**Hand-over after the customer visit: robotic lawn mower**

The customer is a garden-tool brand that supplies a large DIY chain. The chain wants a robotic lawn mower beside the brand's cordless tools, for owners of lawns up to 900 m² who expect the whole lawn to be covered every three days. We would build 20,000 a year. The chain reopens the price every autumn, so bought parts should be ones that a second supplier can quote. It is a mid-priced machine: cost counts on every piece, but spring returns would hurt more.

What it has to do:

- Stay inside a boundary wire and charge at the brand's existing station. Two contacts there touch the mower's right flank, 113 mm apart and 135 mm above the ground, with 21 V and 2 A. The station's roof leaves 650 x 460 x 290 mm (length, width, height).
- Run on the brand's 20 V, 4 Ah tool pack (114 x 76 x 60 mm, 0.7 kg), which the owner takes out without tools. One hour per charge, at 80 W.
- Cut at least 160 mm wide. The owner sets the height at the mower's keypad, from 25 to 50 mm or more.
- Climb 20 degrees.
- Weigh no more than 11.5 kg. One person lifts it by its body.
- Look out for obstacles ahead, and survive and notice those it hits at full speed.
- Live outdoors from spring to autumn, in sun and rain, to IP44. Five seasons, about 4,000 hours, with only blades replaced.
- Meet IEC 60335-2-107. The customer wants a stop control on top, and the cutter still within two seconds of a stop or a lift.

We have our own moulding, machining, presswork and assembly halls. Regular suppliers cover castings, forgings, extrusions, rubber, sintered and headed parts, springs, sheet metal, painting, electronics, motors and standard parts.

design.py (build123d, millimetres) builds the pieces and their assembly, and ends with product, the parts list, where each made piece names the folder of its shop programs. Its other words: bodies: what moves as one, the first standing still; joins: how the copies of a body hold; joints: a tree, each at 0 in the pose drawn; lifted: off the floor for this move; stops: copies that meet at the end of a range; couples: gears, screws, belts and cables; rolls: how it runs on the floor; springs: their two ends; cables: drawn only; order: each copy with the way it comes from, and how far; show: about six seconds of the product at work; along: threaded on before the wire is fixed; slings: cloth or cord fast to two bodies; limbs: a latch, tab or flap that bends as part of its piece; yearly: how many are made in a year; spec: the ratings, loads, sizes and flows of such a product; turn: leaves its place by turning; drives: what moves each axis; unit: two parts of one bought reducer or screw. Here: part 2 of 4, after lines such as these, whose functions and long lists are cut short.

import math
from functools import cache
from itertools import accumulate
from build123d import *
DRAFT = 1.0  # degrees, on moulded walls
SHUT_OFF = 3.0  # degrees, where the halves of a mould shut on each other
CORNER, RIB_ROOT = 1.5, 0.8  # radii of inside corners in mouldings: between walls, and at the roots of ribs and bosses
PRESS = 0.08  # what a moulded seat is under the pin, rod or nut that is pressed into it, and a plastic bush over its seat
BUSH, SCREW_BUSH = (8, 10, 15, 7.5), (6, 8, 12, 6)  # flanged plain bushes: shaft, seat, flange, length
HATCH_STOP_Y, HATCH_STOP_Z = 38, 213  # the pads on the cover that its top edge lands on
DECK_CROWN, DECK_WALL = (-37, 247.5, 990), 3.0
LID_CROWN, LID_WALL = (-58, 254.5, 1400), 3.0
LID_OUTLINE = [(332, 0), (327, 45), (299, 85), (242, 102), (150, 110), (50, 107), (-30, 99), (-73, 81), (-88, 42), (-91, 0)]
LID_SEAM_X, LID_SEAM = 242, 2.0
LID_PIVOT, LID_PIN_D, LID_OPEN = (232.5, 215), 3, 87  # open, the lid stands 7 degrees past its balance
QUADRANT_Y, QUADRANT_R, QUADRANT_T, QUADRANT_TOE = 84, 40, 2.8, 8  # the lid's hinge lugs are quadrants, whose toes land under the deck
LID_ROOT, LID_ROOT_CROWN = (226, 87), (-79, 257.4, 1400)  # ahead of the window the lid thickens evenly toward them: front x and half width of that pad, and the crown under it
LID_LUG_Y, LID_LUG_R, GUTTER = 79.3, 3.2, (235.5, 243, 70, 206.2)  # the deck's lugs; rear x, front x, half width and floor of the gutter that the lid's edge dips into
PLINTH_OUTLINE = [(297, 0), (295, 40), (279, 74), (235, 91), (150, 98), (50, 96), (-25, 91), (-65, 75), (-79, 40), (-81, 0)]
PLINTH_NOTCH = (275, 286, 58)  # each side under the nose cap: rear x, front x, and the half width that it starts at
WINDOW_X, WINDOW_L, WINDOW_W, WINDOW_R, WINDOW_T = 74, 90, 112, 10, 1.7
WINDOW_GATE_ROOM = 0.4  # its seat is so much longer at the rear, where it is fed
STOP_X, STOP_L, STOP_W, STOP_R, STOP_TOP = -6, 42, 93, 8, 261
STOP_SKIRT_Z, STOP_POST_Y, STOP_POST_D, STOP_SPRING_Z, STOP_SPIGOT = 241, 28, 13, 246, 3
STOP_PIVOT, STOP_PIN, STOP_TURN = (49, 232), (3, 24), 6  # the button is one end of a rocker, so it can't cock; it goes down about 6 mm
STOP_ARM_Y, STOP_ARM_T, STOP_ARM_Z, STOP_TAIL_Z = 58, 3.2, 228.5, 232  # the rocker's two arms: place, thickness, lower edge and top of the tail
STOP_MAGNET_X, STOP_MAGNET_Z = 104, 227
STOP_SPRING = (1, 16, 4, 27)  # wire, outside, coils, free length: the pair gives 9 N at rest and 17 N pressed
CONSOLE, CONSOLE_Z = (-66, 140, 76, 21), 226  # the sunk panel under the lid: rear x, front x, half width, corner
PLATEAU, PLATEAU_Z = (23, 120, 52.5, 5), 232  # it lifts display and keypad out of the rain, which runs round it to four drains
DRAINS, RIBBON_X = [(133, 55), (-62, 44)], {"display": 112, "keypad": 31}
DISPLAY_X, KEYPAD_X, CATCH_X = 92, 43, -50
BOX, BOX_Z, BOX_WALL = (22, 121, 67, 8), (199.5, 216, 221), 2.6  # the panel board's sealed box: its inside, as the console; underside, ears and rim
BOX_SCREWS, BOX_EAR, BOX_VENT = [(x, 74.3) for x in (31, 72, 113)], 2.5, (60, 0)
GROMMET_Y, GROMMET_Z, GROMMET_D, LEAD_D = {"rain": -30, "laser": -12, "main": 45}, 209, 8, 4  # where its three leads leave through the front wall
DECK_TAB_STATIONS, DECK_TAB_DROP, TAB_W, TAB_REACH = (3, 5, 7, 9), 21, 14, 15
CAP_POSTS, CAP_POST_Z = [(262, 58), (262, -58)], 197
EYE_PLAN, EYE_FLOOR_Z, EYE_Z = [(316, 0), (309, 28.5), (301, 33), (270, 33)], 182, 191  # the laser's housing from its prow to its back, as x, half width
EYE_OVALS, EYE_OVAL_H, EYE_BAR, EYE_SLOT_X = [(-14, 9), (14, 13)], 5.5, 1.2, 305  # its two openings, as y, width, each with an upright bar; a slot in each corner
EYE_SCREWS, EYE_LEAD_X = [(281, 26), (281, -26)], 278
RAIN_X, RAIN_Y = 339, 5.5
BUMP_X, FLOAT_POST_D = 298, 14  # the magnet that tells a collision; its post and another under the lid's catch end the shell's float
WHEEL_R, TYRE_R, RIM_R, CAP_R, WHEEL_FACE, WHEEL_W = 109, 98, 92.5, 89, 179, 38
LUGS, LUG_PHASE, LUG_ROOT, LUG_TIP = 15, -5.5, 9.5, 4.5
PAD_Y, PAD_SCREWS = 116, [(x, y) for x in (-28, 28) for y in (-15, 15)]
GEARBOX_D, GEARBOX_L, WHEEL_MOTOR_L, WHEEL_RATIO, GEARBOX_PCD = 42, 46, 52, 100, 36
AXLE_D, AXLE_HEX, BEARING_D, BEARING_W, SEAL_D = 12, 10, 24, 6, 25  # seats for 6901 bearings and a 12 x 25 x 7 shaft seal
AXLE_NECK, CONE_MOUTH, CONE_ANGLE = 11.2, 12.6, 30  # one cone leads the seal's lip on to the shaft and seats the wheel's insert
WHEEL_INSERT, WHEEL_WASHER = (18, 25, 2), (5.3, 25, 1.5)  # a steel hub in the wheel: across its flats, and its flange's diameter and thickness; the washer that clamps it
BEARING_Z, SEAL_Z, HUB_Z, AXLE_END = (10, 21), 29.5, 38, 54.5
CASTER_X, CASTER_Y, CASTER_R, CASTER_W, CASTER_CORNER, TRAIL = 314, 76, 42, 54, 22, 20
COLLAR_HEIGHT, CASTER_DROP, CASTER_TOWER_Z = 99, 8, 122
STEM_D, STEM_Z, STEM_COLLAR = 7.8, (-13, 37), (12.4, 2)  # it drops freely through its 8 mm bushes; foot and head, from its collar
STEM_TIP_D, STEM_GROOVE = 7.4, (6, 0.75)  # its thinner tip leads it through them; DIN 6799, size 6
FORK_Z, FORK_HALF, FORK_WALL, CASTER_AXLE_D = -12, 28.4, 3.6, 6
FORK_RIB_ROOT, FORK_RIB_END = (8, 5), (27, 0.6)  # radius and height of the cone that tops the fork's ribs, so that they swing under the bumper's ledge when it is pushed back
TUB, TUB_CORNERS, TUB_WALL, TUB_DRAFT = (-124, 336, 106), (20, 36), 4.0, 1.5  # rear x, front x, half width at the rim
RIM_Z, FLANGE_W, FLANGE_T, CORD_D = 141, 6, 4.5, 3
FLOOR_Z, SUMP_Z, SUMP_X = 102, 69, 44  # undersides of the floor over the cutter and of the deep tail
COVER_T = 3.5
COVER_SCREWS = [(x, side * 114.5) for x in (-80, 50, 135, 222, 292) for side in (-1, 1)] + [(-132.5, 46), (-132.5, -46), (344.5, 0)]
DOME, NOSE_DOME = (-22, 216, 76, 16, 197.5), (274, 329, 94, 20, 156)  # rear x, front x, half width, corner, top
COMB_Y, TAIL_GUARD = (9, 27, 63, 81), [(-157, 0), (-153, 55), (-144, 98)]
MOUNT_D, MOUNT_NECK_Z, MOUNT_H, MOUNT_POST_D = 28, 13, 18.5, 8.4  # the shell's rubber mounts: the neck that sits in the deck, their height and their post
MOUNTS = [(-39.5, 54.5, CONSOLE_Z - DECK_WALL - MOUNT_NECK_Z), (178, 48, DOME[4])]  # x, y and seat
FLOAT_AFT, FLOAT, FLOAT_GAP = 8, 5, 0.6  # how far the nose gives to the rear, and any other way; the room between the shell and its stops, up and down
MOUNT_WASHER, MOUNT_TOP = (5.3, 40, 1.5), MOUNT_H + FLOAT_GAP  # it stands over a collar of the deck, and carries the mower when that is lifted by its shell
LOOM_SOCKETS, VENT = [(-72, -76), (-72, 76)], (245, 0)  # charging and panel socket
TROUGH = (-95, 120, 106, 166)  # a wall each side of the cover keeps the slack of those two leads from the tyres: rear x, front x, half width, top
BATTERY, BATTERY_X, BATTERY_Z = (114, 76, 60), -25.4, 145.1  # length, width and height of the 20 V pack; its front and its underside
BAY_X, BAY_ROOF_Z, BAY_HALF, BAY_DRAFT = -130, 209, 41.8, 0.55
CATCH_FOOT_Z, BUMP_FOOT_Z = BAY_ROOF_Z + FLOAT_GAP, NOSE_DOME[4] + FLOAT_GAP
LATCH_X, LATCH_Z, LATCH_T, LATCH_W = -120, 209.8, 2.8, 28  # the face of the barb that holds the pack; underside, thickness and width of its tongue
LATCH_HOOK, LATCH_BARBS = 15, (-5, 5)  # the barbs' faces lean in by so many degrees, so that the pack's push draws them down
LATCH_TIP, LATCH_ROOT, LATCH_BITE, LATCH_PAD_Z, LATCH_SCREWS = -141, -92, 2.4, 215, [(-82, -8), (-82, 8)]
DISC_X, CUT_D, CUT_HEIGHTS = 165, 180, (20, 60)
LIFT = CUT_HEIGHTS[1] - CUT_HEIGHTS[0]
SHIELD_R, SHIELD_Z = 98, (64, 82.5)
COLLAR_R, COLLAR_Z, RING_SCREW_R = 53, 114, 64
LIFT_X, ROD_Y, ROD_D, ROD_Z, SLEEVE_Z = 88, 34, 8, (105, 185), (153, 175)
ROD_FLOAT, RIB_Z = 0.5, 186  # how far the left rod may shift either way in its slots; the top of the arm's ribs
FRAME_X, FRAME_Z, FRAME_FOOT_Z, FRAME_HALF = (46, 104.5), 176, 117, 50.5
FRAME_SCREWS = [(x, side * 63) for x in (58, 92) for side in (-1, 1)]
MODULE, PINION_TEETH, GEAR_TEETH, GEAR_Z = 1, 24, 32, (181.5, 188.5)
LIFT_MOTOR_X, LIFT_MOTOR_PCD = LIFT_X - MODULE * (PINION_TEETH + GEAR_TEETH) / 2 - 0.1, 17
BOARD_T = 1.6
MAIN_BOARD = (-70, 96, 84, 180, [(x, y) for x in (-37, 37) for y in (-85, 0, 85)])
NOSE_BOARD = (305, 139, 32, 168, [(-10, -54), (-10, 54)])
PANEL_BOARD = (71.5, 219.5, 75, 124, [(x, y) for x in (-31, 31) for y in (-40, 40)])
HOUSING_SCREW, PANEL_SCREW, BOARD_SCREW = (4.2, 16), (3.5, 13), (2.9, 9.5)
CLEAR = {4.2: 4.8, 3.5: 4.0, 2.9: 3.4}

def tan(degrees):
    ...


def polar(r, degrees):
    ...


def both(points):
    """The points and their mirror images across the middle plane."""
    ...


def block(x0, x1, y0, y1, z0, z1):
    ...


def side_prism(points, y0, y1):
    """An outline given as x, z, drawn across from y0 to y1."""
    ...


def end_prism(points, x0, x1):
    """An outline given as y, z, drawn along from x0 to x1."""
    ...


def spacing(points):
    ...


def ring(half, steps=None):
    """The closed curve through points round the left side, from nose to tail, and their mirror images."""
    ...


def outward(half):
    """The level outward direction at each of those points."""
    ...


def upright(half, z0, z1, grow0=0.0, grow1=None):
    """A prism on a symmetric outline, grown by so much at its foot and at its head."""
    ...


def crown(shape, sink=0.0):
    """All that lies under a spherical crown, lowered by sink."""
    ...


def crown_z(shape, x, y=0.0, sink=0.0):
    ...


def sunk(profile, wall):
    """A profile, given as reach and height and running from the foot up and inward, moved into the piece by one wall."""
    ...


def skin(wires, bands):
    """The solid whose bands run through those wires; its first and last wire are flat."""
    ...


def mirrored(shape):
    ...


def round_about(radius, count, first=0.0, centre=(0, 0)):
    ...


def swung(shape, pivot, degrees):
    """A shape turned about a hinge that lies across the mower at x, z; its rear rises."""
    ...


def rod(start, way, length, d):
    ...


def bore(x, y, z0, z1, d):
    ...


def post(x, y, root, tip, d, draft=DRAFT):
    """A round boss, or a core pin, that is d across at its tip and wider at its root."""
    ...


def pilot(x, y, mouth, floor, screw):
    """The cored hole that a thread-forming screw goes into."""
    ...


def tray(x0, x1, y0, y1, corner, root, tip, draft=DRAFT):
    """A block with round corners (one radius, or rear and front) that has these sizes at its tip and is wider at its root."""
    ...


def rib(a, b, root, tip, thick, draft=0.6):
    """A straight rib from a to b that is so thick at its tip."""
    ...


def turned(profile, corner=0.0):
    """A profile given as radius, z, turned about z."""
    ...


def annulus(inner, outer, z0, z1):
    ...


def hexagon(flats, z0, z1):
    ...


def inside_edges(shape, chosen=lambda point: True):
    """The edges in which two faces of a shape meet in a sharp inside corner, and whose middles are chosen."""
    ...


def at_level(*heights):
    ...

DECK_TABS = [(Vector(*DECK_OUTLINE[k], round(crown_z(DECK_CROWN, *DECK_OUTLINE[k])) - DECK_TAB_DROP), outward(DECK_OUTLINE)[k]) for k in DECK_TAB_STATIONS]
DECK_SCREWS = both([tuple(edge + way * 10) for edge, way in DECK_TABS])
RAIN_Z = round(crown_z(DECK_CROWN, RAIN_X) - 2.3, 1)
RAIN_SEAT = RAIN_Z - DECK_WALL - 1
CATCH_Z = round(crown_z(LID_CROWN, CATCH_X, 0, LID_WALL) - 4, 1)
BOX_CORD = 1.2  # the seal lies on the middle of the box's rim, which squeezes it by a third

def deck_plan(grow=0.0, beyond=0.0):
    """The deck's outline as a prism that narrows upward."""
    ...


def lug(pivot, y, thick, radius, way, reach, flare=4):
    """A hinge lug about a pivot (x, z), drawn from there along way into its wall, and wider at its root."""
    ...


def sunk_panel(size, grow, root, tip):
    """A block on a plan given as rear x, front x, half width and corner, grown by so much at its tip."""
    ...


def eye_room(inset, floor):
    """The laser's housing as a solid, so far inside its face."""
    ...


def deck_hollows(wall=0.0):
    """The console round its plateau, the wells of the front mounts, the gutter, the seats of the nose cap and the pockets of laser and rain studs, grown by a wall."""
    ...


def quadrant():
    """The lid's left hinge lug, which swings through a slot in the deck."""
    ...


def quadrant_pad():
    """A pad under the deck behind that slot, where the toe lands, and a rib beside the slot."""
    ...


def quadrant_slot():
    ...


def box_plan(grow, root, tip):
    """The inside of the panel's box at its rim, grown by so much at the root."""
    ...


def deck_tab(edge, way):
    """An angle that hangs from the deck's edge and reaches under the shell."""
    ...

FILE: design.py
def make_deck():
    under, roof = CONSOLE_Z - DECK_WALL, PLATEAU_Z - DECK_WALL
    board_x, board_z, _, _, board_screws = PANEL_BOARD
    pivot_x, pivot_z = LID_PIVOT
    notch_rear, notch_front, notch_y = PLINTH_NOTCH
    with BuildPart() as deck:
        add(deck_plan() & crown(DECK_CROWN))
        add(crown(DECK_CROWN, DECK_WALL), mode=Mode.SUBTRACT)
        plinth = (upright(PLINTH_OUTLINE, 170, 260, 1.2, -0.4) & crown(LID_CROWN, LID_WALL)) - upright(PLINTH_OUTLINE, 169, 261, -3.0, -1.9)
        reliefs = [rib((pivot_x + 4, -110), (pivot_x + 4, 110), 240, 190, 17), *mirrored(tray(notch_rear, notch_front, notch_y, 95, 1, 240, 170, 0.6))]
        add([plinth - reliefs - crown(DECK_CROWN, 1), *(tab for edge, way in DECK_TABS for tab in mirrored(deck_tab(edge, way)))])
        fillet([edge for edge in inside_edges(deck.part) if edge.length > TAB_W], CORNER)
        add((Part() + deck_hollows(DECK_WALL)) & crown(DECK_CROWN, 1))
        add(sunk_panel(PLATEAU, 0, CONSOLE_Z - 1, PLATEAU_Z) - sunk_panel(PLATEAU, -DECK_WALL, CONSOLE_Z - 5, roof))
        add(deck_hollows(), mode=Mode.SUBTRACT)
        fillet(inside_edges(deck.part, lambda p: CONSOLE[0] - 5 < p.X < pivot_x - 10 and abs(p.Y) < CONSOLE[2] + 5), CORNER)  # console, plateau and wells
        # the laser's pocket carries the front post: its root is rounded up to where the pocket runs out
        shallow = block(BUMP_X - 4, 400, -45, 45, 150, 260)
        prow = deck.part & shallow
        add(shallow, mode=Mode.SUBTRACT)
        fillet(inside_edges(deck.part, lambda p: EYE_PLAN[-1][0] - 5 < p.X < BUMP_X - 10 and abs(p.Y) < 40), CORNER)
        add(prow)
        # the lid's hinge: two lugs, and a slot and a pad for each quadrant
        add((Part() + mirrored(lug(LID_PIVOT, LID_LUG_Y, 4.2, LID_LUG_R, (0, 0, -1), 14, DRAFT))) - crown(DECK_CROWN, 1))
        add(mirrored(quadrant_pad()))
        add([rod((pivot_x, -110, pivot_z), (0, 1, 0), 220, LID_PIN_D - PRESS), *mirrored(quadrant_slot())], mode=Mode.SUBTRACT)
        add([bore(x, y, z - 4, z + 1, CLEAR[PANEL_SCREW[0]]) for x, y, z in DECK_SCREWS], mode=Mode.SUBTRACT)
        add([Pos(x, y, z) * annulus(MOUNT_D + 4.6, MOUNT_D + 8.6, MOUNT_NECK_Z + 1, MOUNT_H) for x, y, z in both(MOUNTS)])  # collars under the mounts' washers
        # below: the groove for the box's seal, and bosses for the box, the panel board and the laser
        add([box_plan(middle + 0.9, under + 0.5, under - 4.5) - sunk_panel(BOX, middle - 0.9, under - 5, under + 1) for middle in (BOX_CORD - 2.8, BOX_CORD + 2.8)])
        fillet(inside_edges(deck.part, at_level(under)), RIB_ROOT)
        add([post(x, y, under + 2, BOX_Z[1], 6) for x, y in both(BOX_SCREWS)] + [post(board_x + x, y, roof + 1, board_z + BOARD_T, 6) for x, y in board_screws] + [post(x, y, EYE_FLOOR_Z - 1, EYE_FLOOR_Z - 9, 6) for x, y in EYE_SCREWS])
        pilots = [pilot(x, y, BOX_Z[1] - 1, under + 0.7, BOARD_SCREW) for x, y in both(BOX_SCREWS)] + [pilot(board_x + x, y, board_z, roof + 0.7, BOARD_SCREW) for x, y in board_screws]
        add(pilots + [pilot(x, y, EYE_FLOOR_Z + 1, EYE_FLOOR_Z - 7.5, BOARD_SCREW) for x, y in EYE_SCREWS], mode=Mode.SUBTRACT)
        # the two posts that end the float: the front one holds the bump magnet, the rear one has gussets and goes on up to the lid's catch
        gussets = side_prism([(CATCH_X - 14, under + 0.5), (CATCH_X - 6.5, under - 7), (CATCH_X + 6.5, under - 7), (CATCH_X + 14, under + 0.5)], -1.1, 1.1) & rib((CATCH_X - 20, 0), (CATCH_X + 20, 0), under + 1, under - 8, 2)
        add([post(BUMP_X, 0, EYE_FLOOR_Z - 1, BUMP_FOOT_Z, FLOAT_POST_D, 0.6), post(CATCH_X, 0, under + 1, CATCH_FOOT_Z, FLOAT_POST_D, 0.6), gussets, post(CATCH_X, 0, under + 1, CATCH_Z - 0.3, 9.5)])
        fillet(inside_edges(deck.part, at_level(EYE_FLOOR_Z - DECK_WALL)), CORNER)
        add([bore(BUMP_X, 0, NOSE_DOME[4], BUMP_FOOT_Z + 5.5, 10.1), post(BUMP_X, 0, BUMP_FOOT_Z + 4, EYE_FLOOR_Z - DECK_WALL, 8.4), post(CATCH_X, 0, CATCH_FOOT_Z - 1, under, 8.4),
             post(CATCH_X, 0, under - 1, CATCH_Z - 5.5, 4.6), bore(CATCH_X, 0, CATCH_Z - 3.3, CATCH_Z, 6.1)], mode=Mode.SUBTRACT)
        add([post(RAIN_X, y, RAIN_SEAT + 2, RAIN_SEAT, 7) for y in (-RAIN_Y, RAIN_Y)])
        # the stop button's lugs, the posts that guide its springs and end its stroke, and the cheeks that hide its arms
        stroke = swung(block(-50, 50, -50, 50, 200, STOP_SPRING_Z - STOP_SPIGOT), STOP_PIVOT, -STOP_TURN)
        add(mirrored(lug(STOP_PIVOT, STOP_ARM_Y + 4.4, 4.2, 3.5, (0, 0, -1), 7)) + mirrored(post(STOP_X, STOP_POST_Y, under + 1, STOP_SPRING_Z, STOP_POST_D, 0.6) & stroke))
        add(mirrored(rib((PLATEAU[0] + PLATEAU[3], PLATEAU[2] - 1.3), (PLATEAU[1] - PLATEAU[3], PLATEAU[2] - 1.3), PLATEAU_Z - 1, 250, 1.6) & crown(LID_CROWN, LID_WALL + 1.5)))
        add(mirrored(post(STOP_X, STOP_POST_Y, under - 1, CONSOLE_Z + 8.5, 8.4)) + mirrored(stop_pin_hole()), mode=Mode.SUBTRACT)
        # holes for the mounts, the nose cap's screws, the rain studs, the water, the ribbons and the laser's lead
        holes = [bore(x, y, z, z + MOUNT_H, MOUNT_D) for x, y, z in both(MOUNTS)] + [bore(x, y, CAP_POST_Z - 4, CAP_POST_Z + 1, CLEAR[PANEL_SCREW[0]]) for x, y in CAP_POSTS]
        holes += [bore(RAIN_X, y, RAIN_SEAT - 1, RAIN_Z, 3.2) for y in (-RAIN_Y, RAIN_Y)] + [bore(x, y, under - 1, CONSOLE_Z + 1, 5) for x, y in both(DRAINS)]
        holes += [tray(x - 2, x + 2, -7, 7, 1.5, PLATEAU_Z + 1, roof - 1) for x in RIBBON_X.values()] + [bore(EYE_LEAD_X, 0, EYE_FLOOR_Z - 4, EYE_FLOOR_Z + 1, 8)]
        add(holes, mode=Mode.SUBTRACT)
    return deck.part


def grommet_hole(y):
    return rod((BOX[1] - 3, y, GROMMET_Z), (1, 0, 0), 40, GROMMET_D)


def make_panel_box():
    floor, ears, rim = BOX_Z
    with BuildPart() as box:
        add([box_plan(BOX_WALL, ears, floor), box_plan(BOX_WALL, ears, rim)])
        fillet(box.edges().group_by(Axis.Z)[0], CORNER + BOX_WALL)
        add([tray(x - 4.5, x + 4.5, -y - 4.5, y + 4.5, 4, ears, ears - BOX_EAR) for x, y in BOX_SCREWS])
        add(box_plan(0, rim + 1, floor + BOX_WALL), mode=Mode.SUBTRACT)
        fillet(inside_edges(box.part, at_level(floor + BOX_WALL)), CORNER)
        add([bore(*BOX_VENT, floor - 1, floor + BOX_WALL + 1, 6), *(grommet_hole(y) for y in GROMMET_Y.values())], mode=Mode.SUBTRACT)
        add([bore(x, y, ears - 3, ears + 1, CLEAR[BOARD_SCREW[0]]) for x, y in both(BOX_SCREWS)], mode=Mode.SUBTRACT)
    return box.part


@cache
def lid_blank():
    """Lid and nose cap as one crowned plate whose edge has a bevel over a small step."""
    plate = (upright(LID_OUTLINE, 180, 270, 0.8, -0.8) & crown(LID_CROWN)) - crown(LID_CROWN, LID_WALL)
    edge = [[(*tuple(Vector(p) + way * grow)[:2], crown_z(LID_CROWN, *p) + rise) for p, way in zip(LID_OUTLINE, outward(LID_OUTLINE))] for grow, rise in ((2.5, -1.9), (-1, -1.5), (-1.2, -0.8), (-5, 1.6))]
    rows = [[(x, y, 170) for x, y, _ in edge[0]], *edge, [(x, y, 275) for x, y, _ in edge[-1]]]
    return plate & skin([ring(row, spacing(LID_OUTLINE)) for row in rows], range(len(rows)))


def window_outline(grow, behind_it=0.0, root=265, tip=235):
    return tray(WINDOW_X - WINDOW_L / 2 - grow - behind_it, WINDOW_X + WINDOW_L / 2 + grow, -WINDOW_W / 2 - grow, WINDOW_W / 2 + grow, WINDOW_R + grow, root, tip, 0.5)


def lid_pin_hole(length=6):
    return rod((LID_PIVOT[0], QUADRANT_Y - 3, LID_PIVOT[1]), (0, 1, 0), length, LID_PIN_D + 0.25)


def make_lid():
    pivot_x = LID_PIVOT[0]
    edge_x = LID_SEAM_X - LID_SEAM / 2
    with BuildPart() as lid:
        add(lid_blank() & block(-120, edge_x, -130, 130, 170, 280))
        add((tray(WINDOW_X, LID_ROOT[0], -LID_ROOT[1], LID_ROOT[1], 3, 250, 210) & crown(LID_CROWN, 1)) - crown(LID_ROOT_CROWN, LID_WALL))
        # a step in the seam, longer over the deck's lugs, lets it swing
        add((block(edge_x - 2.2, edge_x + 1, -130, 130, 170, 280) + mirrored(block(pivot_x - 3, edge_x, LID_LUG_Y - 2.9, QUADRANT_Y, 170, 280))) & crown(LID_CROWN, 1.3), mode=Mode.SUBTRACT)
        add([window_outline(0.2, WINDOW_GATE_ROOM) - crown(LID_CROWN, WINDOW_T + 0.1), window_outline(-4)], mode=Mode.SUBTRACT)
        add(tray(STOP_X - STOP_L / 2 - 3, STOP_X + STOP_L / 2 + 1, -STOP_W / 2 - 1.5, STOP_W / 2 + 1.5, STOP_R + 1, 265, 245), mode=Mode.SUBTRACT)
        add((Part() + [*mirrored(quadrant()), post(CATCH_X, 0, 256, CATCH_Z, 9.5)]) & crown(LID_CROWN, 1))
        fillet(inside_edges(lid.part, lambda p: pivot_x - QUADRANT_R - 1 < p.X < LID_ROOT[0] - 5 and abs(abs(p.Y) - QUADRANT_Y) < 2), RIB_ROOT)
        add([*mirrored(lid_pin_hole()), bore(CATCH_X, 0, CATCH_Z - 1, CATCH_Z + 3, 6.1)], mode=Mode.SUBTRACT)
    return lid.part


def make_nose_cap():
    edge_x = LID_SEAM_X + LID_SEAM / 2
    with BuildPart() as cap:
        add(lid_blank() & block(edge_x, 360, -130, 130, 170, 280))
        add(block(edge_x - 1, edge_x + 1.6, -GUTTER[2], GUTTER[2], 170, 280) & crown(LID_CROWN, 1.5), mode=Mode.SUBTRACT)  # the lid's edge passes under it
        add((Part() + [post(x, y, 225, CAP_POST_Z, 7) for x, y in CAP_POSTS]) & crown(LID_CROWN, 1.5))
        add([pilot(x, y, CAP_POST_Z - 1, crown_z(LID_CROWN, x, y, LID_WALL + 0.5), PANEL_SCREW) for x, y in CAP_POSTS], mode=Mode.SUBTRACT)
    return cap.part


def make_window():
    with BuildPart() as window:
        add(window_outline(0) & crown(LID_CROWN))
        add(crown(LID_CROWN, WINDOW_T), mode=Mode.SUBTRACT)
    return window.part


def stop_cap(wall=0.0):
    with BuildPart() as cap:
        add(tray(STOP_X - STOP_L / 2 + wall, STOP_X + STOP_L / 2 - wall, -STOP_W / 2 + wall, STOP_W / 2 - wall, STOP_R - wall, STOP_SKIRT_Z - wall, STOP_TOP - wall))
        fillet(cap.edges().group_by(Axis.Z)[-1], 4 - wall)
    return cap.part


def stop_pin_hole(length=22, d=STOP_PIN[0] - PRESS, start=STOP_ARM_Y + 2):
    return rod((STOP_PIVOT[0], start, STOP_PIVOT[1]), (0, 1, 0), length, d)


def stop_arm_back():
    """The upper edge of the rocker's arms, as x, z."""
    return [(STOP_X - 8, STOP_SKIRT_Z), (STOP_PIVOT[0] + 11, STOP_SKIRT_Z), (STOP_MAGNET_X - 8, STOP_TAIL_Z), (STOP_MAGNET_X, STOP_TAIL_Z)]


def stop_arm():
    """The left arm: a flange out from the cap with two gussets, the web over the pin, and the tail, which rests on the console."""
    back, y, skirt, side = stop_arm_back(), STOP_ARM_Y, STOP_SKIRT_Z, STOP_W / 2
    web = side_prism([*back, (STOP_MAGNET_X, STOP_ARM_Z), (STOP_PIVOT[0] - 17, STOP_ARM_Z), (back[0][0], skirt - 2.5)], y - 3, y + 3) & rib(*((x, y) for x, _ in back[::3]), skirt, CONSOLE_Z, STOP_ARM_T)
    gussets = [end_prism([(side - 1, skirt), (y, skirt), (side - 1, skirt + 6)], x - 2, x + 2) & rib((x, 0), (x, 2 * y), skirt, skirt + 6, 1.8) for x in (STOP_X - 6, STOP_X + 10)]
    return web + [tray(back[0][0], STOP_X + 12, side - 1.9, y, 0.5, skirt, skirt - 2.5), *gussets, post(STOP_MAGNET_X, y, STOP_TAIL_Z, CONSOLE_Z, 9.4)]


def make_stop_button():
    with BuildPart() as button:
        add(stop_cap())
        add(stop_cap(2.4), mode=Mode.SUBTRACT)
        add(mirrored(stop_arm()))
        # crossed ribs keep the cap from twisting and seat the springs; their middles centre these and land on the deck's posts
        crosses = [rib((STOP_X - reach, y - way * reach), (STOP_X + reach, y + way * reach), STOP_TOP - 2, tip, 1.2)
                   for y in (-STOP_POST_Y, STOP_POST_Y) for way in (-1, 1) for reach, tip in ((STOP_L / 2, STOP_SPRING_Z), (4.4, STOP_SPRING_Z - STOP_SPIGOT))]
        add((Part() + crosses) & stop_cap(1.2))
        add(mirrored(stop_pin_hole(6, STOP_PIN[0] + 0.25, STOP_ARM_Y - 3)) + mirrored(bore(STOP_MAGNET_X, STOP_ARM_Y, STOP_MAGNET_Z, STOP_TAIL_Z + 1, 6.1)), mode=Mode.SUBTRACT)
    return button.part


def make_stop_spring():
    wire, outside, _, _ = STOP_SPRING
    with BuildPart() as spring:
        with BuildSketch():
            Circle(outside / 2)
            Circle(outside / 2 - wire, mode=Mode.SUBTRACT)
        extrude(amount=STOP_SPRING_Z - CONSOLE_Z)
    return spring.part


def eye_openings(reach=12):
    """Two ovals for the laser's beam and its echo, each parted by a bar."""
    with BuildPart() as openings:
        with BuildSketch(Plane.YZ.offset(EYE_PLAN[1][0] - 1.5)):
            for y, width in EYE_OVALS:
                with Locations((y, EYE_Z)):
                    SlotOverall(width, EYE_OVAL_H)
                    Rectangle(EYE_BAR, 2 * EYE_OVAL_H, mode=Mode.SUBTRACT)
        extrude(amount=reach)
    return openings.part


def eye_slot(reach=12):
    """The slot in the left corner."""
    with BuildPart() as slot:
        with BuildSketch(Plane.XZ.offset(-26)):
            with Locations((EYE_SLOT_X, EYE_Z)):
                SlotOverall(7, 2.4, rotation=90)
        extrude(amount=-reach)
    return slot.part


def make_sensor_housing():
    with BuildPart() as housing:
        add(eye_room(0, EYE_FLOOR_Z) & crown(LID_CROWN, LID_WALL + 0.3))
        add([eye_room(1.8, EYE_FLOOR_Z + 1.8), eye_openings(), *mirrored(eye_slot())], mode=Mode.SUBTRACT)
        add([bore(x, y, EYE_FLOOR_Z - 1, EYE_FLOOR_Z + 3, CLEAR[BOARD_SCREW[0]]) for x, y in EYE_SCREWS] + [bore(EYE_LEAD_X, 0, EYE_FLOOR_Z - 1, EYE_FLOOR_Z + 3, 8)], mode=Mode.SUBTRACT)
    return housing.part


RAIN_STUD = [(0, -9), (1.2, -9), (1.5, -8.6), (1.5, 0), (3.25, 0), (3.25, 1.0), (2.7, 1.8), (1.5, 2.3), (0, 2.4)]  # M3 shank, domed head


def make_rain_stud():
    with BuildPart() as stud:
        add(turned(RAIN_STUD))
    return stud.part


def mount_hollow():
    """The inside of a mount, as radius, z: it grips the post at its foot and leaves it the float at its neck."""
    hub = MOUNT_POST_D / 2
    return [(hub, 0), (hub, 3), (hub + FLOAT_AFT + 0.1, MOUNT_NECK_Z - 2), (hub + FLOAT_AFT + 0.2, MOUNT_H)]


def make_shell_mount():
    """A hollow rubber cone, 50 Shore A, with a grooved neck for the deck. The four give 1 mm under a push of about 30 N, and carry the shell until its two posts just touch the cover.
    Over the float to the rear they take 0.96 J at 240 N; at full speed the chassis brings 0.52 J."""
    foot, neck, low, high = MOUNT_POST_D / 2 + 2.2, MOUNT_D / 2, MOUNT_NECK_Z, MOUNT_NECK_Z + DECK_WALL
    with BuildPart() as mount:
        add(turned([*mount_hollow(), (neck + 1, MOUNT_H), (neck + 2, high), (neck, high), (neck, low), (neck + 2, low), (neck + 2, low - 1.8), (neck + 0.3, low - 2.3), (foot, 3), (foot - 0.1, 0)]))
    return mount.part


# ---------------------------------------------------------------- chassis

AXLES = [Pos(0, -PAD_Y, WHEEL_R) * Rot(90, 0, 0), Pos(0, PAD_Y, WHEEL_R) * Rot(-90, 0, 0) * Rot(0, 0, 180)]  # right, left
CASTERS = both([(CASTER_X, CASTER_Y)])
RODS = both([(LIFT_X, ROD_Y)])
RING_SCREWS = round_about(RING_SCREW_R, 8, 22.5)
BOARD_BOSSES = [(size[0] + x, y, under, size[1]) for size, under in ((MAIN_BOARD, SUMP_Z), (NOSE_BOARD, FLOOR_Z)) for x, y in size[4]]
COVER_Z = RIM_Z + COVER_T
SOCKET_Z, PACK_TOP = BATTERY_Z + BATTERY[2] / 2, BATTERY_Z + BATTERY[2]
CORD_INSET, CORD_DEPTH = -0.6, 2.0  # the seal's groove: a 3 mm sponge cord, squeezed by a third


def rim_plan(grow, root, tip, draft=DRAFT):
    """The outline of the tub's rim, grown by so much at the tip."""
    x0, x1, half = TUB
    return tray(x0 - grow, x1 + grow, -half - grow, half + grow, tuple(r + grow for r in TUB_CORNERS), root, tip, draft)


@cache
def tub_body(wall=0.0):
    """The tub: deep under the tail, shallow over the cutter and the casters. With wall: the room inside."""
    low = SUMP_Z + wall
    with BuildPart() as tub:
        add(rim_plan(-wall - (RIM_Z - low) * tan(TUB_DRAFT), RIM_Z + wall, low, TUB_DRAFT))
        add(side_prism([(SUMP_X - wall - 1, SUMP_Z - 5), (SUMP_X - wall, FLOOR_Z + wall), (400, FLOOR_Z + wall), (400, SUMP_Z - 5)], -130, 130), mode=Mode.SUBTRACT)
        fillet(inside_edges(tub.part), CORNER + wall)
        fillet(tub.edges().group_by(Axis.Z)[0].sort_by(Axis.X)[-1], CORNER + TUB_WALL + 0.5 - wall)
        fillet(tub.edges().group_by(Axis.Z)[0].sort_by(Axis.X)[0], CORNER + TUB_WALL - wall)  # it runs on up the step and round the floor
    return tub.part


def lug_tie(x, y, root, tip, thick):
    """The web from a cover screw's boss back to the rim."""
    inward = (0, -math.copysign(7, y)) if abs(y) > TUB[2] else (-math.copysign(7, x), 0)
    return rib((x, y), (x + inward[0], y + inward[1]), root, tip, thick)


def motor_pad():
    """The ring and four bosses that a motor flange bears on, in the axle's axes."""
    ties = [rib((x * 0.75, y * 0.75), (x, y), -12, -1, 2.2) for x, y in PAD_SCREWS]
    return post(0, 0, -12.5, 0, GEARBOX_D + 8.6) + [post(x, y, -12.5, 0, 8.4) for x, y in PAD_SCREWS] + ties


def motor_pad_holes():
    return [post(0, 0, 1, -18, GEARBOX_D + 0.2, 0.6), post(0, 0, 0.5, -0.6, GEARBOX_D + 0.4, 35)] + [pilot(x, y, 1, -12.7, HOUSING_SCREW) for x, y in PAD_SCREWS]


def tail_gusset_line():
    return [(-170, 84), (-147, 84), (TUB[0] - FLANGE_W, RIM_Z - FLANGE_T)]


def tail_guard():
    """The curved bar under the tail and the comb of ribs that carries it."""
    def bar(z, half):
        curves = [Edge.make_spline([(x + dx, y, z) for x, y in [(x, -y) for x, y in TAIL_GUARD[:0:-1]] + TAIL_GUARD]) for dx in (-half, half)]
        return Wire([*curves, *(Edge.make_line(curves[0] @ t, curves[1] @ t) for t in (0, 1))])
    reach = Edge.make_spline([(x, y) for x, y in TAIL_GUARD])
    combs = [rib((min(p.X for p in reach.positions([k / 40 for k in range(41)]) if p.Y >= abs(y)), y), (TUB[0] + 3, y), RIM_Z, SUMP_Z + 3, 1.8) for _, y in both([(0, y) for y in COMB_Y])]
    line = tail_gusset_line()
    return Solid.make_loft([bar(84, 1.8), bar(SUMP_Z, 1.4)], ruled=True) + ((Part() + combs) & side_prism([(-170, 60), *line, (-100, line[-1][1]), (-100, 60)], -120, 120))


def bush_seats(x, y, low, high):
    """A seat in each end of a tower, for a flanged bush."""
    shaft, seat, _, length = BUSH
    return [bore(x, y, low - 1, low + length - 0.5, seat), post(x, y, high, low, shaft + 0.6), bore(x, y, high - length + 0.5, high + 1, seat)]


def rod_seats(z0, z1, d):
    """The right rod's seat is round. The left one's is a slot, so that this rod takes its place from the cup."""
    (x, right), (_, left), half = *RODS, ROD_D / 2 + 0.03
    return [bore(x, right, z0, z1, d), tray(x - half, x + half, left - half - ROD_FLOAT, left + half + ROD_FLOAT, ROD_D / 2 - 0.1, z0, z1, 0)]

def make_tub():
    floor, sump = FLOOR_Z + TUB_WALL, SUMP_Z + TUB_WALL
    ring_screws = [(DISC_X + x, y) for x, y in RING_SCREWS]
    with BuildPart() as tub:
        add([tub_body(), rim_plan(FLANGE_W, RIM_Z, RIM_Z - FLANGE_T)])
        fillet(inside_edges(tub.part), CORNER)
        add(tail_guard())
        add([post(x, y, RIM_Z, RIM_Z - 15, 8.4) for x, y in COVER_SCREWS] + [lug_tie(x, y, RIM_Z - 1, RIM_Z - 14, 2.2) for x, y in COVER_SCREWS])
        add([axle * motor_pad() for axle in AXLES])
        add([rib((SUMP_X - 12, y), (SUMP_X - 4, y), SUMP_Z + 2, 40, 2.2) for y in range(-90, 91, 15)])  # the comb behind the cutter
        add(mirrored(rib((80, SHIELD_R + 3.6), (245, SHIELD_R + 3.6), FLOOR_Z + 3, 62, 2)))  # guards beside it
        add(tub_body(TUB_WALL), mode=Mode.SUBTRACT)
        add(rim_plan(1.9 - CORD_INSET, RIM_Z + 1, RIM_Z - CORD_DEPTH) - rim_plan(-1.9 - CORD_INSET, RIM_Z - 4, RIM_Z + 2), mode=Mode.SUBTRACT)
        # what stands on the floor
        add([post(DISC_X, 0, floor - 1, COLLAR_Z, 2 * COLLAR_R + 7)] + [post(x, y, floor - 1, COLLAR_Z + 2, 7.4) for x, y in ring_screws])
        add([post(x, y, floor - 1, SLEEVE_Z[0] - 1 - LIFT, 14) for x, y in RODS] + [post(LIFT_X, 0, floor - 1, SLEEVE_Z[0] - 2 - LIFT, 14)])
        add([post(x, y, floor - 1, FRAME_FOOT_Z, 8.4) for x, y in FRAME_SCREWS] + [post(x, y, under + 2, tip, 6.4) for x, y, under, tip in BOARD_BOSSES])
        add([post(x, y, floor - 1, CASTER_TOWER_Z, 16) for x, y in CASTERS])
        ribs = [((CASTER_X, -CASTER_Y), (CASTER_X, CASTER_Y)), *(((250, y), (CASTER_X, y)) for y in (-CASTER_Y, CASTER_Y)), ((250, -CASTER_Y), (250, CASTER_Y)), ((DISC_X + COLLAR_R + 2, 0), (CASTER_X, 0))]
        add([rib(a, b, floor - 1, floor + 8, 2.2) for a, b in ribs] + [rib((x, -95), (x, 95), sump - 1, sump + 8, 2.2) for x in (-85, -55, -15, 15)])
        add([rib((x, y), (x + 12, y), floor - 1, floor + 20, 2) for x, y in both([(x, 90) for x in (70, 160, 230)])])  # they keep the looms along the wall
        fillet(inside_edges(tub.part, at_level(floor, sump)), RIB_ROOT)
        holes = [post(DISC_X, 0, COLLAR_Z + 1, FLOOR_Z - 1, 2 * COLLAR_R), bore(LIFT_X, 0, floor, RIM_Z, SCREW_BUSH[1]), *rod_seats(ROD_Z[0], RIM_Z, ROD_D - PRESS)]
        holes += [seat for x, y in CASTERS for seat in bush_seats(x, y, FLOOR_Z, CASTER_TOWER_Z)]
        holes += [pilot(x, y, COLLAR_Z + 3, floor - 1.5, PANEL_SCREW) for x, y in ring_screws] + [pilot(x, y, FRAME_FOOT_Z + 1, floor - 2.5, HOUSING_SCREW) for x, y in FRAME_SCREWS]
        holes += [pilot(x, y, RIM_Z + 1, RIM_Z - 13.6, HOUSING_SCREW) for x, y in COVER_SCREWS] + [pilot(x, y, tip + 1, tip - 9.5, BOARD_SCREW) for x, y, _, tip in BOARD_BOSSES]
        holes += [post(x, y, under - 1, tip - 12.5, 3, 0.6) for x, y, under, tip in BOARD_BOSSES]
        holes += [axle * hole for axle in AXLES for hole in motor_pad_holes()]
        add(holes, mode=Mode.SUBTRACT)
    return tub.part


def domes(wall=0.0):
    """The cover's domes over the cutter and the nose board, and the towers of the rear mounts. With wall: the room inside."""
    shapes = []
    for x0, x1, half, corner, top in (DOME, NOSE_DOME):
        dome = tray(x0 + wall, x1 - wall, -half + wall, half - wall, corner - wall, RIM_Z + 1 - 2 * wall, top - wall)
        shapes.append(dome.fillet(5 - wall, dome.edges().group_by(Axis.Z)[-1]))
    return shapes + [post(x, y, RIM_Z + 1 - 2 * wall, z - 1.6 * wall, 14.4 - 2 * wall, 0.8) for x, y, z in both(MOUNTS[:1])]


def bay_way():
    """The tunnel of the battery, with six runners that guide it, and the window of its socket."""
    _, width, height = BATTERY
    z0, z1, half = BATTERY_Z - 0.1, BATTERY_Z + height + 0.3, width / 2 + 0.3
    tunnel = Plane.YZ * tray(-half, half, z0, z1, 3, BAY_X - 60, DOME[0], BAY_DRAFT)
    tunnel = tunnel.fillet(CORNER, tunnel.edges().group_by(Axis.X)[-1])
    runners = [block(BAY_X, DOME[0] + 1, y - 1, y + 1, z, z + 3) for y in (-28, 28) for z in (BATTERY_Z - 3, z1 - 0.1)]
    runners += [block(BAY_X, DOME[0] + 1, y, y + 3, SOCKET_Z - 1, SOCKET_Z + 1) for y in (-half - 2.9, half - 0.1)]
    return (tunnel - runners) + block(DOME[0] - 1, DOME[0] + 6, -14.1, 14.1, SOCKET_Z - 6.1, SOCKET_Z + 6.1)


def float_fence(x, floor, aside):
    """A wall round a post of the deck, which lets it float fore and aft, and so far aside."""
    def oval(grow, root, tip):
        end, width = FLOAT_POST_D / 2 + grow - 0.25, aside + FLOAT_POST_D / 2 + grow - (0.25 if aside else 0)
        return tray(x - FLOAT_AFT - end, x + FLOAT + end, -width, width, FLOAT_POST_D / 2 + grow - 0.5, root, tip, 0.6)
    return oval(3.2, floor - 3, floor + 6) - oval(0.26, floor + 7, floor)


def make_cover():
    roof, half = BAY_ROOF_Z, BAY_HALF
    with BuildPart() as cover:
        add([rim_plan(FLANGE_W, RIM_Z, COVER_Z), *(post(x, y, RIM_Z, COVER_Z, 9.4) for x, y in COVER_SCREWS), *domes()])
        add(rib((BAY_X + 0.8, 0), (DOME[0] + 3, 0), COVER_Z - 1, roof, 2 * half))
        fillet(inside_edges(cover.part, lambda p: at_level(COVER_Z)(p) and p.X > BAY_X + 1), CORNER)
        add(domes(COVER_T), mode=Mode.SUBTRACT)
        fillet([edge for wire in cover.faces().sort_by(Axis.Z)[0].inner_wires() for edge in wire.edges()], COVER_T)
        add(rim_plan(-TUB_WALL - 0.4, RIM_Z + 1, RIM_Z - 3) - rim_plan(-TUB_WALL - 2.4, RIM_Z - 4, RIM_Z + 2))  # the lip that finds the tub
        add([post(x, y, z - 1, z + MOUNT_TOP, MOUNT_POST_D - 0.2, 0.6) for x, y, z in both(MOUNTS)])
        add([float_fence(BUMP_X, NOSE_DOME[4], FLOAT), float_fence(CATCH_X, roof, 0), *mirrored(rib((TROUGH[0], TROUGH[2]), TROUGH[1:3], COVER_Z - 1, TROUGH[3], 1.8))])
        add([post(x, y, roof - 1, LATCH_PAD_Z, 6.4) for x, y in LATCH_SCREWS] + mirrored(rib((-112, HATCH_STOP_Y), (-92, HATCH_STOP_Y), roof - 1, HATCH_STOP_Z, 3)))
        fillet(inside_edges(cover.part, lambda p: at_level(COVER_Z)(p) and abs(p.Y) > TROUGH[2] - 2), RIB_ROOT)
        add([bay_way(), *(post(x, y, COVER_Z + 2, COVER_Z, 8.4) for x, y in COVER_SCREWS if x < BAY_X)], mode=Mode.SUBTRACT)
        add(post(LIFT_MOTOR_X, 0, DOME[4] - 1, GEAR_Z[1] + 0.8, 5.5))  # keeps the pinion on its shaft
        holes = [bore(x, y, RIM_Z - 1, COVER_Z + 1, CLEAR[HOUSING_SCREW[0]]) for x, y in COVER_SCREWS] + [bore(x, y, RIM_Z - 1, COVER_Z + 1, 16.2) for x, y in LOOM_SOCKETS] + [bore(*VENT, RIM_Z - 1, COVER_Z + 1, 12)]
        holes += [pilot(x, y, z + MOUNT_TOP + 1, z + 1, HOUSING_SCREW) for x, y, z in both(MOUNTS)]
        holes += [tray(BAY_X - 3, LATCH_X + 1, -9, 9, 1, roof + 1, roof - 5), *(pilot(x, y, LATCH_PAD_Z + 1, LATCH_PAD_Z - 7.9, BOARD_SCREW) for x, y in LATCH_SCREWS)]
        add(holes, mode=Mode.SUBTRACT)
    return cover.part


def latch_underside():
    """As x, z, from the tip over the step to the end of the pad."""
    return [(LATCH_TIP, LATCH_Z), (LATCH_ROOT + 3, LATCH_Z), (LATCH_ROOT + 5, LATCH_PAD_Z), (LATCH_SCREWS[0][0] + 6, LATCH_PAD_Z)]


def hook(z, play=0.0):
    """A point on the leaning face of the barbs, or so far ahead of it, as x, z."""
    return LATCH_X + (PACK_TOP - z) * tan(LATCH_HOOK) + play, z


def latch_windows():
    """The ways through the tongue for the steel that forms those faces."""
    low, high = PACK_TOP - LATCH_BITE, LATCH_Z + LATCH_T + 1
    ahead = side_prism([hook(low), hook(low, 5), hook(high, 9), hook(high)], -LATCH_W, LATCH_W)
    return [ahead & rib((LATCH_X - 10, y), (hook(low, 1.3)[0], y), high + 1, low, 2.6, SHUT_OFF) for y in LATCH_BARBS]


def make_battery_latch():
    """A tongue with two hooked barbs, which the pack rides under; a finger lifts its tip."""
    low = PACK_TOP - LATCH_BITE
    barb = side_prism([hook(low), hook(LATCH_Z + 1), (LATCH_X - 8.2, LATCH_Z + 1), (LATCH_X - 8, PACK_TOP + 1.2), hook(low, -1.4)], -9, 9)
    with BuildPart() as latch:
        under = latch_underside()
        add(side_prism(under + [tuple(p)[:2] for p in sunk(under, LATCH_T)[::-1]], -LATCH_W, LATCH_W) & tray(under[0][0], under[-1][0] - 0.1, -LATCH_W / 2, LATCH_W / 2, 3, LATCH_Z, LATCH_PAD_Z + LATCH_T))
        add([barb & rib((LATCH_X - 10, y), (LATCH_X + 2, y), LATCH_Z + 1, low - 0.4, 2.2) for y in LATCH_BARBS])
        add(latch_windows(), mode=Mode.SUBTRACT)
        add([bore(x, y, LATCH_PAD_Z - 1, LATCH_PAD_Z + LATCH_T + 1, CLEAR[BOARD_SCREW[0]]) for x, y in LATCH_SCREWS], mode=Mode.SUBTRACT)
    return latch.part


BAY_SEAL, BAY_SEAL_T = ((50, 34), (33.6, 17.6)), 5  # outside, and inside where it grips the socket; the pack squeezes it by a third, with about 30 N


def make_bay_seal():
    with BuildPart() as seal:
        with BuildSketch():
            RectangleRounded(*BAY_SEAL[0], 6)
            RectangleRounded(*BAY_SEAL[1], 2, mode=Mode.SUBTRACT)
        extrude(amount=BAY_SEAL_T)
    return seal.part


def board(size):
    _, _, length, width, screws = size
    with BuildPart() as bare:
        with BuildSketch():
            Rectangle(length, width)
            with Locations(*screws):
                Circle(1.6, mode=Mode.SUBTRACT)
        extrude(amount=BOARD_T)
    return bare.part


def make_main_board():
    return board(MAIN_BOARD)


def make_nose_board():
    return board(NOSE_BOARD)


def make_panel_board():
    return board(PANEL_BOARD)


# ---------------------------------------------------------------- wheel drives, about z

GEARBOX_SCREWS = round_about(GEARBOX_PCD / 2, 4, 45)
FLANGE_PLATE, SHOULDER_D, TANG, SLOT_LEAD = 4, 20.5, 4, 0.5
INSERT_END = AXLE_END + 0.2  # the washer clamps the insert on its cone
SEAT_D, SPIGOT_D, FLANGE_STOCK = BEARING_D - 0.01, 24.02, 0.3  # the bearings' seats are M7 and the gearbox's H8; the casting leaves so much a side
WHEEL_Z = (WHEEL_FACE - PAD_Y - WHEEL_W, WHEEL_FACE - PAD_Y)
WHEEL_MID, SPOKE_Z, SPOKE_ROOT = sum(WHEEL_Z) / 2, WHEEL_Z[1] - 10, 1.2
CAP_SEAT_Z, CAP_SKIRT_R, CAP_BEAD = 45, CAP_R - 0.4, (0.8, 2)  # the cover's thin skirt ends in a bevelled bead, so wide and high
CAP_GATE_X = CAP_SKIRT_R + CAP_BEAD[0] - 0.4  # a flat on that bead keeps what is left of the gate clear of the wheel
CAP_BARBS, CAP_DISH = range(10, 360, 60), (5, 86)  # the dishes' depth on the axis, and the radius at which they run out
CLIP_Z, CLIP_GROOVE = BEARING_Z[1] + BEARING_W, (11.5, 1.1)  # DIN 471, 12 mm
AXLE_HEAD = (15.5, 2.5, 7.5)  # diameter, end and floor of the slot that takes the gearbox's tang


def o_ring_groove(low, high):
    """For a 44 x 2 O-ring: 1.5 deep, it squeezes that by a quarter."""
    return annulus(43.4, 48.8, low, high)


def flange_bore():
    """As radius, z: the gearbox's spigot and the inner bearing, then beyond the neck the outer bearing and the seal. Each has a lead-in and a shoulder."""
    spigot, seat, neck, seal, inner, end = SPIGOT_D / 2, SEAT_D / 2, SHOULDER_D / 2, SEAL_D / 2, BEARING_Z[0] + BEARING_W, HUB_Z - 1
    return ([(spigot + 0.5, 0), (spigot, 0.5), (spigot, BEARING_Z[0] - 1), (seat, BEARING_Z[0] - 0.5), (seat, inner), (neck, inner)],
            [(neck + 0.2, BEARING_Z[1]), (seat, BEARING_Z[1]), (seat, SEAL_Z - 0.4), (seat + 0.15, SEAL_Z), (seal, SEAL_Z), (seal, end - 0.7), (seal + 0.4, end)])


def make_motor_flange(cast=False):
    """With cast: the casting, before its face and its seats are turned."""
    (near, far), stock, end = flange_bore(), FLANGE_STOCK * cast, HUB_Z - 1
    if cast:
        near = [(r - less, z) for (r, _), less, z in ((near[1], stock - 0.05, -stock), (near[4], 0.8, near[4][1] - stock), (near[5], 0, near[5][1] - stock))]
        far = [(r - less, z) for (r, _), less, z in ((far[0], 0, far[0][1] + stock), (far[1], 0.55, far[1][1] + stock), (far[1], stock - 0.05, SEAL_Z + stock), (far[4], 0.5, SEAL_Z + stock), (far[5], stock - 0.05, end))]
    with BuildPart() as flange:
        add([tray(-34, 34, -21, 21, 6, -stock, FLANGE_PLATE, 2.5), post(0, 0, -stock, FLANGE_PLATE, GEARBOX_D + 10, 2.5), post(0, 0, FLANGE_PLATE - 1, end, SEAL_D + 4.2, 0.85)])
        add([Rot(0, 0, turn) * (rib((13, 0), (25, 0), FLANGE_PLATE - 1, 20, 2, 1.5) & side_prism([(0, 0), (26, 0), (26, FLANGE_PLATE), (14, 20), (0, 20)], -3, 3)) for turn in range(0, 360, 90)])
        fillet([edge for edge in flange.edges() if FLANGE_PLATE - 0.1 < edge.center().Z < 20 and all(SEAL_D / 2 < math.hypot(v.X, v.Y) < SEAL_D / 2 + 3 for v in edge.vertices())], 0.8)
        add(turned([(0, -stock), *near, *far, (0, end)]), mode=Mode.SUBTRACT)
        add([o_ring_groove(-1, 1.5), *(bore(x, y, -1, 0.75, 5.6) for x, y in GEARBOX_SCREWS)], mode=Mode.SUBTRACT)  # a 3 x 1 O-ring, pushed on to its shank, seals each gearbox screw
        add([post(x, y, -1, FLANGE_PLATE, d, 3) for screws, d in ((PAD_SCREWS, CLEAR[HOUSING_SCREW[0]] - 0.2), (GEARBOX_SCREWS, 3.3)) for x, y in screws], mode=Mode.SUBTRACT)
    return flange.part


def cone_z(d):
    """Where the cone between shaft and insert is so wide."""
    return HUB_Z + (CONE_MOUTH - d) / 2 / tan(CONE_ANGLE)


def make_wheel_shaft():
    head, start, floor = AXLE_HEAD
    r, groove, neck, flank = AXLE_D / 2, CLIP_GROOVE[0] / 2, AXLE_NECK / 2, TANG / 2 + 0.05
    with BuildPart() as shaft:
        add(turned([(0, start), (head / 2 - 0.5, start), (head / 2, start + 0.5), (head / 2, BEARING_Z[0]), (r, BEARING_Z[0]), (r, CLIP_Z), (groove, CLIP_Z), (groove, CLIP_Z + CLIP_GROOVE[1]),
                    (r, CLIP_Z + CLIP_GROOVE[1]), (r, cone_z(AXLE_D)), (neck, cone_z(AXLE_NECK)), (neck, AXLE_END - 1), (neck - 1, AXLE_END), (0, AXLE_END)]))
        add(bore(0, 0, cone_z(AXLE_NECK), AXLE_END + 1, 20) - hexagon(AXLE_HEX, HUB_Z - 1, AXLE_END + 2), mode=Mode.SUBTRACT)
        slot = [(flank, floor), (flank, start + SLOT_LEAD), (flank + SLOT_LEAD + 1, start - 1)]
        add(end_prism(slot + [(-y, z) for y, z in slot[::-1]], -10, 10), mode=Mode.SUBTRACT)
        add(turned([(0, AXLE_END - 17.3), (2.1, AXLE_END - 16), (2.1, AXLE_END - 13), (2.5, AXLE_END - 13), (2.5, AXLE_END), (0, AXLE_END)]), mode=Mode.SUBTRACT)  # M5
    return shaft.part


def insert_outside():
    flats, flange, thick = WHEEL_INSERT
    return hexagon(flats, HUB_Z, INSERT_END) + bore(0, 0, HUB_Z, HUB_Z + thick, flange)


def insert_bore(beyond=1):
    """The hexagon for the shaft, behind the cone that seats on it."""
    mouth = [(CONE_MOUTH / 2, HUB_Z - beyond), (CONE_MOUTH / 2, HUB_Z), (AXLE_HEX / 2 - 0.2, cone_z(AXLE_HEX - 0.4))]
    return hexagon(AXLE_HEX + 0.05, HUB_Z, INSERT_END + beyond) + turned([(0, mouth[0][1]), *mouth, (0, mouth[-1][1])])


def make_wheel_insert():
    with BuildPart() as insert:
        add(insert_outside())
        add(insert_bore(), mode=Mode.SUBTRACT)
    return insert.part


def rim_outside():
    """The rim's face under the tyre, with the ridge that keys it."""
    edge = RIM_R - WHEEL_W / 2 * tan(0.6)
    return [(edge, WHEEL_Z[0]), (RIM_R, WHEEL_MID - 1.5), (RIM_R + 1, WHEEL_MID - 1.2), (RIM_R + 1, WHEEL_MID + 1.2), (RIM_R, WHEEL_MID + 1.5), (edge, WHEEL_Z[1])]


def barb_windows():
    """The ways through the web for the steel that forms the barbs' undersides."""
    ends = (WHEEL_Z[0] - 1, CAP_SEAT_Z + CAP_BEAD[1] + 0.2)
    window = tray(CAP_R - 3.5, CAP_R + 4, -5, 5, 1.5, *ends, SHUT_OFF) & rib((CAP_R - 9, 0), (CAP_R + 0.9, 0), *ends, 20)
    return [Rot(0, 0, turn) * window for turn in CAP_BARBS]


def make_wheel():
    mouth, web, ledge, boss = CAP_R + 0.8, HUB_Z + 3.8, CAP_SEAT_Z + CAP_BEAD[1] + 0.2, WHEEL_INSERT[1] / 2 + 1
    barb = side_prism([(CAP_SKIRT_R, ledge), (mouth + 0.5, ledge), (mouth + 0.5, ledge + 5), (CAP_SKIRT_R, ledge + 0.8)], -3.4, 3.4)
    spoke_tops = turned([(0, HUB_Z), (mouth + 2, HUB_Z), (mouth + 2, CAP_SEAT_Z), (CAP_R - 4, CAP_SEAT_Z), (CAP_R - 14, SPOKE_Z), (0, SPOKE_Z)])
    with BuildPart() as wheel:
        add(turned([(0, HUB_Z), (mouth - 0.2, HUB_Z), (mouth, WHEEL_Z[0]), *rim_outside(), (mouth, WHEEL_Z[1]), (mouth - 0.25, web), (boss + 0.3, web), (boss, INSERT_END), (0, INSERT_END)]))
        add((Part() + [rib(polar(boss - 1, turn), polar(mouth + 1, turn), web - 1, SPOKE_Z + 1, 2.2) for turn in range(0, 360, 40)]) & spoke_tops)
        add(post(0, 0, web - 1, SPOKE_Z - 2, 102) - post(0, 0, SPOKE_Z, web - 2, 97.6))
        fillet(inside_edges(wheel.part, at_level(HUB_Z)), CORNER)
        fillet(inside_edges(wheel.part, lambda p: web - 0.01 < p.Z < SPOKE_Z - 2.5 and abs(p.Z - CAP_SEAT_Z) > 0.01 and math.hypot(p.X, p.Y) < mouth), SPOKE_ROOT)
        add([Rot(0, 0, turn) * barb for turn in CAP_BARBS])
        add([insert_outside(), *barb_windows()], mode=Mode.SUBTRACT)
    return wheel.part


def make_tyre():
    edge = TYRE_R - WHEEL_W / 2 * tan(1)
    lugs = []
    for end, shift in ((WHEEL_Z[1], 0), (WHEEL_Z[0], 180 / LUGS)):  # two staggered rows
        faces = [Wire.make_polygon([(-LUG_ROOT / 2 - grow, TYRE_R - 1, z), (LUG_ROOT / 2 + grow, TYRE_R - 1, z), (LUG_TIP / 2 + grow, WHEEL_R - 0.3 + grow, z), (-LUG_TIP / 2 - grow, WHEEL_R - 0.3 + grow, z)])
                 for z, grow in ((WHEEL_MID, 0.3), (end, 0))]
        lugs += [Rot(0, 0, shift + 360 * k / LUGS) * Solid.make_loft(faces, ruled=True) for k in range(LUGS)]
    with BuildPart() as tyre:
        add(turned([*rim_outside(), (edge, WHEEL_Z[1]), (TYRE_R, WHEEL_MID), (edge, WHEEL_Z[0])]))
        add(lugs)
    return tyre.part


def cap_dishes(wall=0.0):
    """Three shallow hollows that leave three spokes, and run out toward the rim."""
    top, (deep, reach), wires = WHEEL_Z[1], CAP_DISH, []
    for z, grow in ((top + 1, 3 + wall * 1.9), (top - deep - wall, -7 + wall * 0.25)):
        apex = 26 - grow * 1.155
        with BuildSketch(Plane.XY.offset(z)) as sector:
            Polygon((apex, 0), *((apex + x, y) for x, y in (polar(150, -60), polar(150, 60))), align=None)
            fillet(sector.vertices().sort_by(Axis.X)[0], 13 + grow)
        wires.append(sector.sketch.face().outer_wire())
    floor = turned([(0, top - deep - wall), (reach, top - wall), (reach + 1, top + 2), (0, top + 2)])
    return [Rot(0, 0, turn) * (Solid.make_loft(wires, ruled=True) & floor) for turn in (25, 145, 265)]


def make_wheel_cover():
    top, skirt, (wide, high) = WHEEL_Z[1], CAP_SKIRT_R, CAP_BEAD
    bead = [(skirt, CAP_SEAT_Z), (skirt + wide, CAP_SEAT_Z + 1.2), (skirt + wide, CAP_SEAT_Z + high), (skirt, CAP_SEAT_Z + high)]
    with BuildPart() as cap:
        add(turned([(0, CAP_SEAT_Z), *bead, (skirt - 0.25, top - 0.6), (skirt - 0.8, top), (0, top)]))
        add([*cap_dishes(), block(CAP_GATE_X, CAP_R + 5, -20, 20, CAP_SEAT_Z, top)], mode=Mode.SUBTRACT)
        add(post(0, 0, CAP_SEAT_Z - 1, top - 2, 2 * skirt - 3.4, 0.9) - cap_dishes(2), mode=Mode.SUBTRACT)
    return cap.part


# ---------------------------------------------------------------- casters, about the collar of their stem

FORK_EYE_Z = CASTER_R - COLLAR_HEIGHT
FORK_INSIDE = FORK_HALF + (FORK_Z - FORK_EYE_Z) * tan(DRAFT)
CASTER_HUB = FORK_INSIDE - 0.4
AXLE_HALF = round(FORK_INSIDE + FORK_WALL + 0.2, 1)
STEM_CLIP_Z = CASTER_TOWER_Z + 1 + CASTER_DROP - COLLAR_HEIGHT


def fork_side():
    """The fork's legs as seen from the side, drawn across."""
    with BuildSketch(Plane.XZ.offset(-50)) as leg:
        with Locations((-TRAIL, FORK_EYE_Z)):
            Circle(8)
        Polygon((-TRAIL + 6.9, FORK_EYE_Z - 4), (11, FORK_Z - 3), (11 + FORK_Z * tan(1), 0), (-TRAIL - 8 - FORK_EYE_Z * tan(SHUT_OFF), 0), (-TRAIL - 8, FORK_EYE_Z), align=None)
    return Solid.extrude(leg.sketch.face(), (0, -100, 0))


def fork_arch(wall):
    """The fork as seen from the front, so far out from its inside."""
    foot, half = FORK_EYE_Z - 25, FORK_HALF + wall
    low = half + (FORK_Z - foot) * tan(DRAFT)
    face = Face(Wire.make_polygon([(-50, -low, foot), (-50, low, foot), (-50, half, FORK_Z + wall), (-50, -half, FORK_Z + wall)]))
    return Solid.extrude(face.fillet_2d(2 + wall, face.vertices().group_by(Axis.Z)[-1]), (100, 0, 0))


def make_caster_fork():
    top, (root, high), (end, low) = FORK_Z + FORK_WALL, FORK_RIB_ROOT, FORK_RIB_END
    slope = turned([(0, top - 1), (end, top - 1), (end, top + low), (root, top + high), (root, 0), (0, 0)])
    with BuildPart() as fork:
        add((fork_arch(FORK_WALL) - fork_arch(0)) & fork_side())
        add([post(0, 0, top - 1, 0, 14.6), rib((0, -26), (0, 26), top - 1, top + high, 2.2) & slope, rib((-24, 0), (0, 0), top - 1, top + high, 2.2) & slope])
        add([bore(0, 0, *STEM_Z, STEM_D), rod((-TRAIL, -50, FORK_EYE_Z), (0, 1, 0), 100, CASTER_AXLE_D + 0.1)], mode=Mode.SUBTRACT)
    return fork.part


def stem_profile(groove=()):
    r, tip, (foot, head), (collar, thick) = STEM_D / 2, STEM_TIP_D / 2, STEM_Z, STEM_COLLAR
    return [(0, foot), (r - 0.5, foot), (r, foot + 0.8), (r, 0), (collar / 2, 0), (collar / 2, thick), (r, thick), (r, STEM_CLIP_Z - 1.2), (tip, STEM_CLIP_Z - 0.6), *groove, (tip, head), (2.55, head), (2.55, head - 2), (0, head - 2)]


def make_caster_stem():
    tip, groove, low, high = STEM_TIP_D / 2, STEM_GROOVE[0] / 2, STEM_CLIP_Z, STEM_CLIP_Z + STEM_GROOVE[1]
    with BuildPart() as stem:
        add(turned(stem_profile([(tip, low), (groove, low), (groove, high), (tip, high)])))
    return stem.part


def make_caster_axle():
    r, half = CASTER_AXLE_D / 2, AXLE_HALF
    with BuildPart() as axle:
        add(turned([(0, -half - 1.8), (4.6, -half - 1.8), (5, -half - 1.4), (5, -half), (r, -half), (r, half), (2.5, half), (2.5, half + 0.75), (r, half + 0.75), (r, half + 2), (r - 0.5, half + 2.5), (0, half + 2.5)]))
    return axle.part


def caster_bowl(wall=0.0):
    """Half a caster wheel with the ring of its hub pockets. With wall: the room inside."""
    r, side, corner = CASTER_R - wall, CASTER_W / 2 - wall, CASTER_CORNER - wall
    face = Face(Wire.make_polygon([(0, 0, -wall), (r + wall * tan(2), 0, -wall), (r - side * tan(2), 0, side), (0, 0, side)]))
    bowl = Solid.revolve(face.fillet_2d(corner, face.vertices().group_by(Axis.Z)[-1].sort_by(Axis.X)[-1:]), 360, Axis.Z)
    return bowl - caster_groove(wall)


def caster_groove(wall=0.0):
    floor = CASTER_W / 2 - 4 - wall
    return turned([(14.2 - wall, floor), (18.3 + wall, floor), (18.5 + wall, CASTER_W / 2 + 1), (14 - wall, CASTER_W / 2 + 1)])
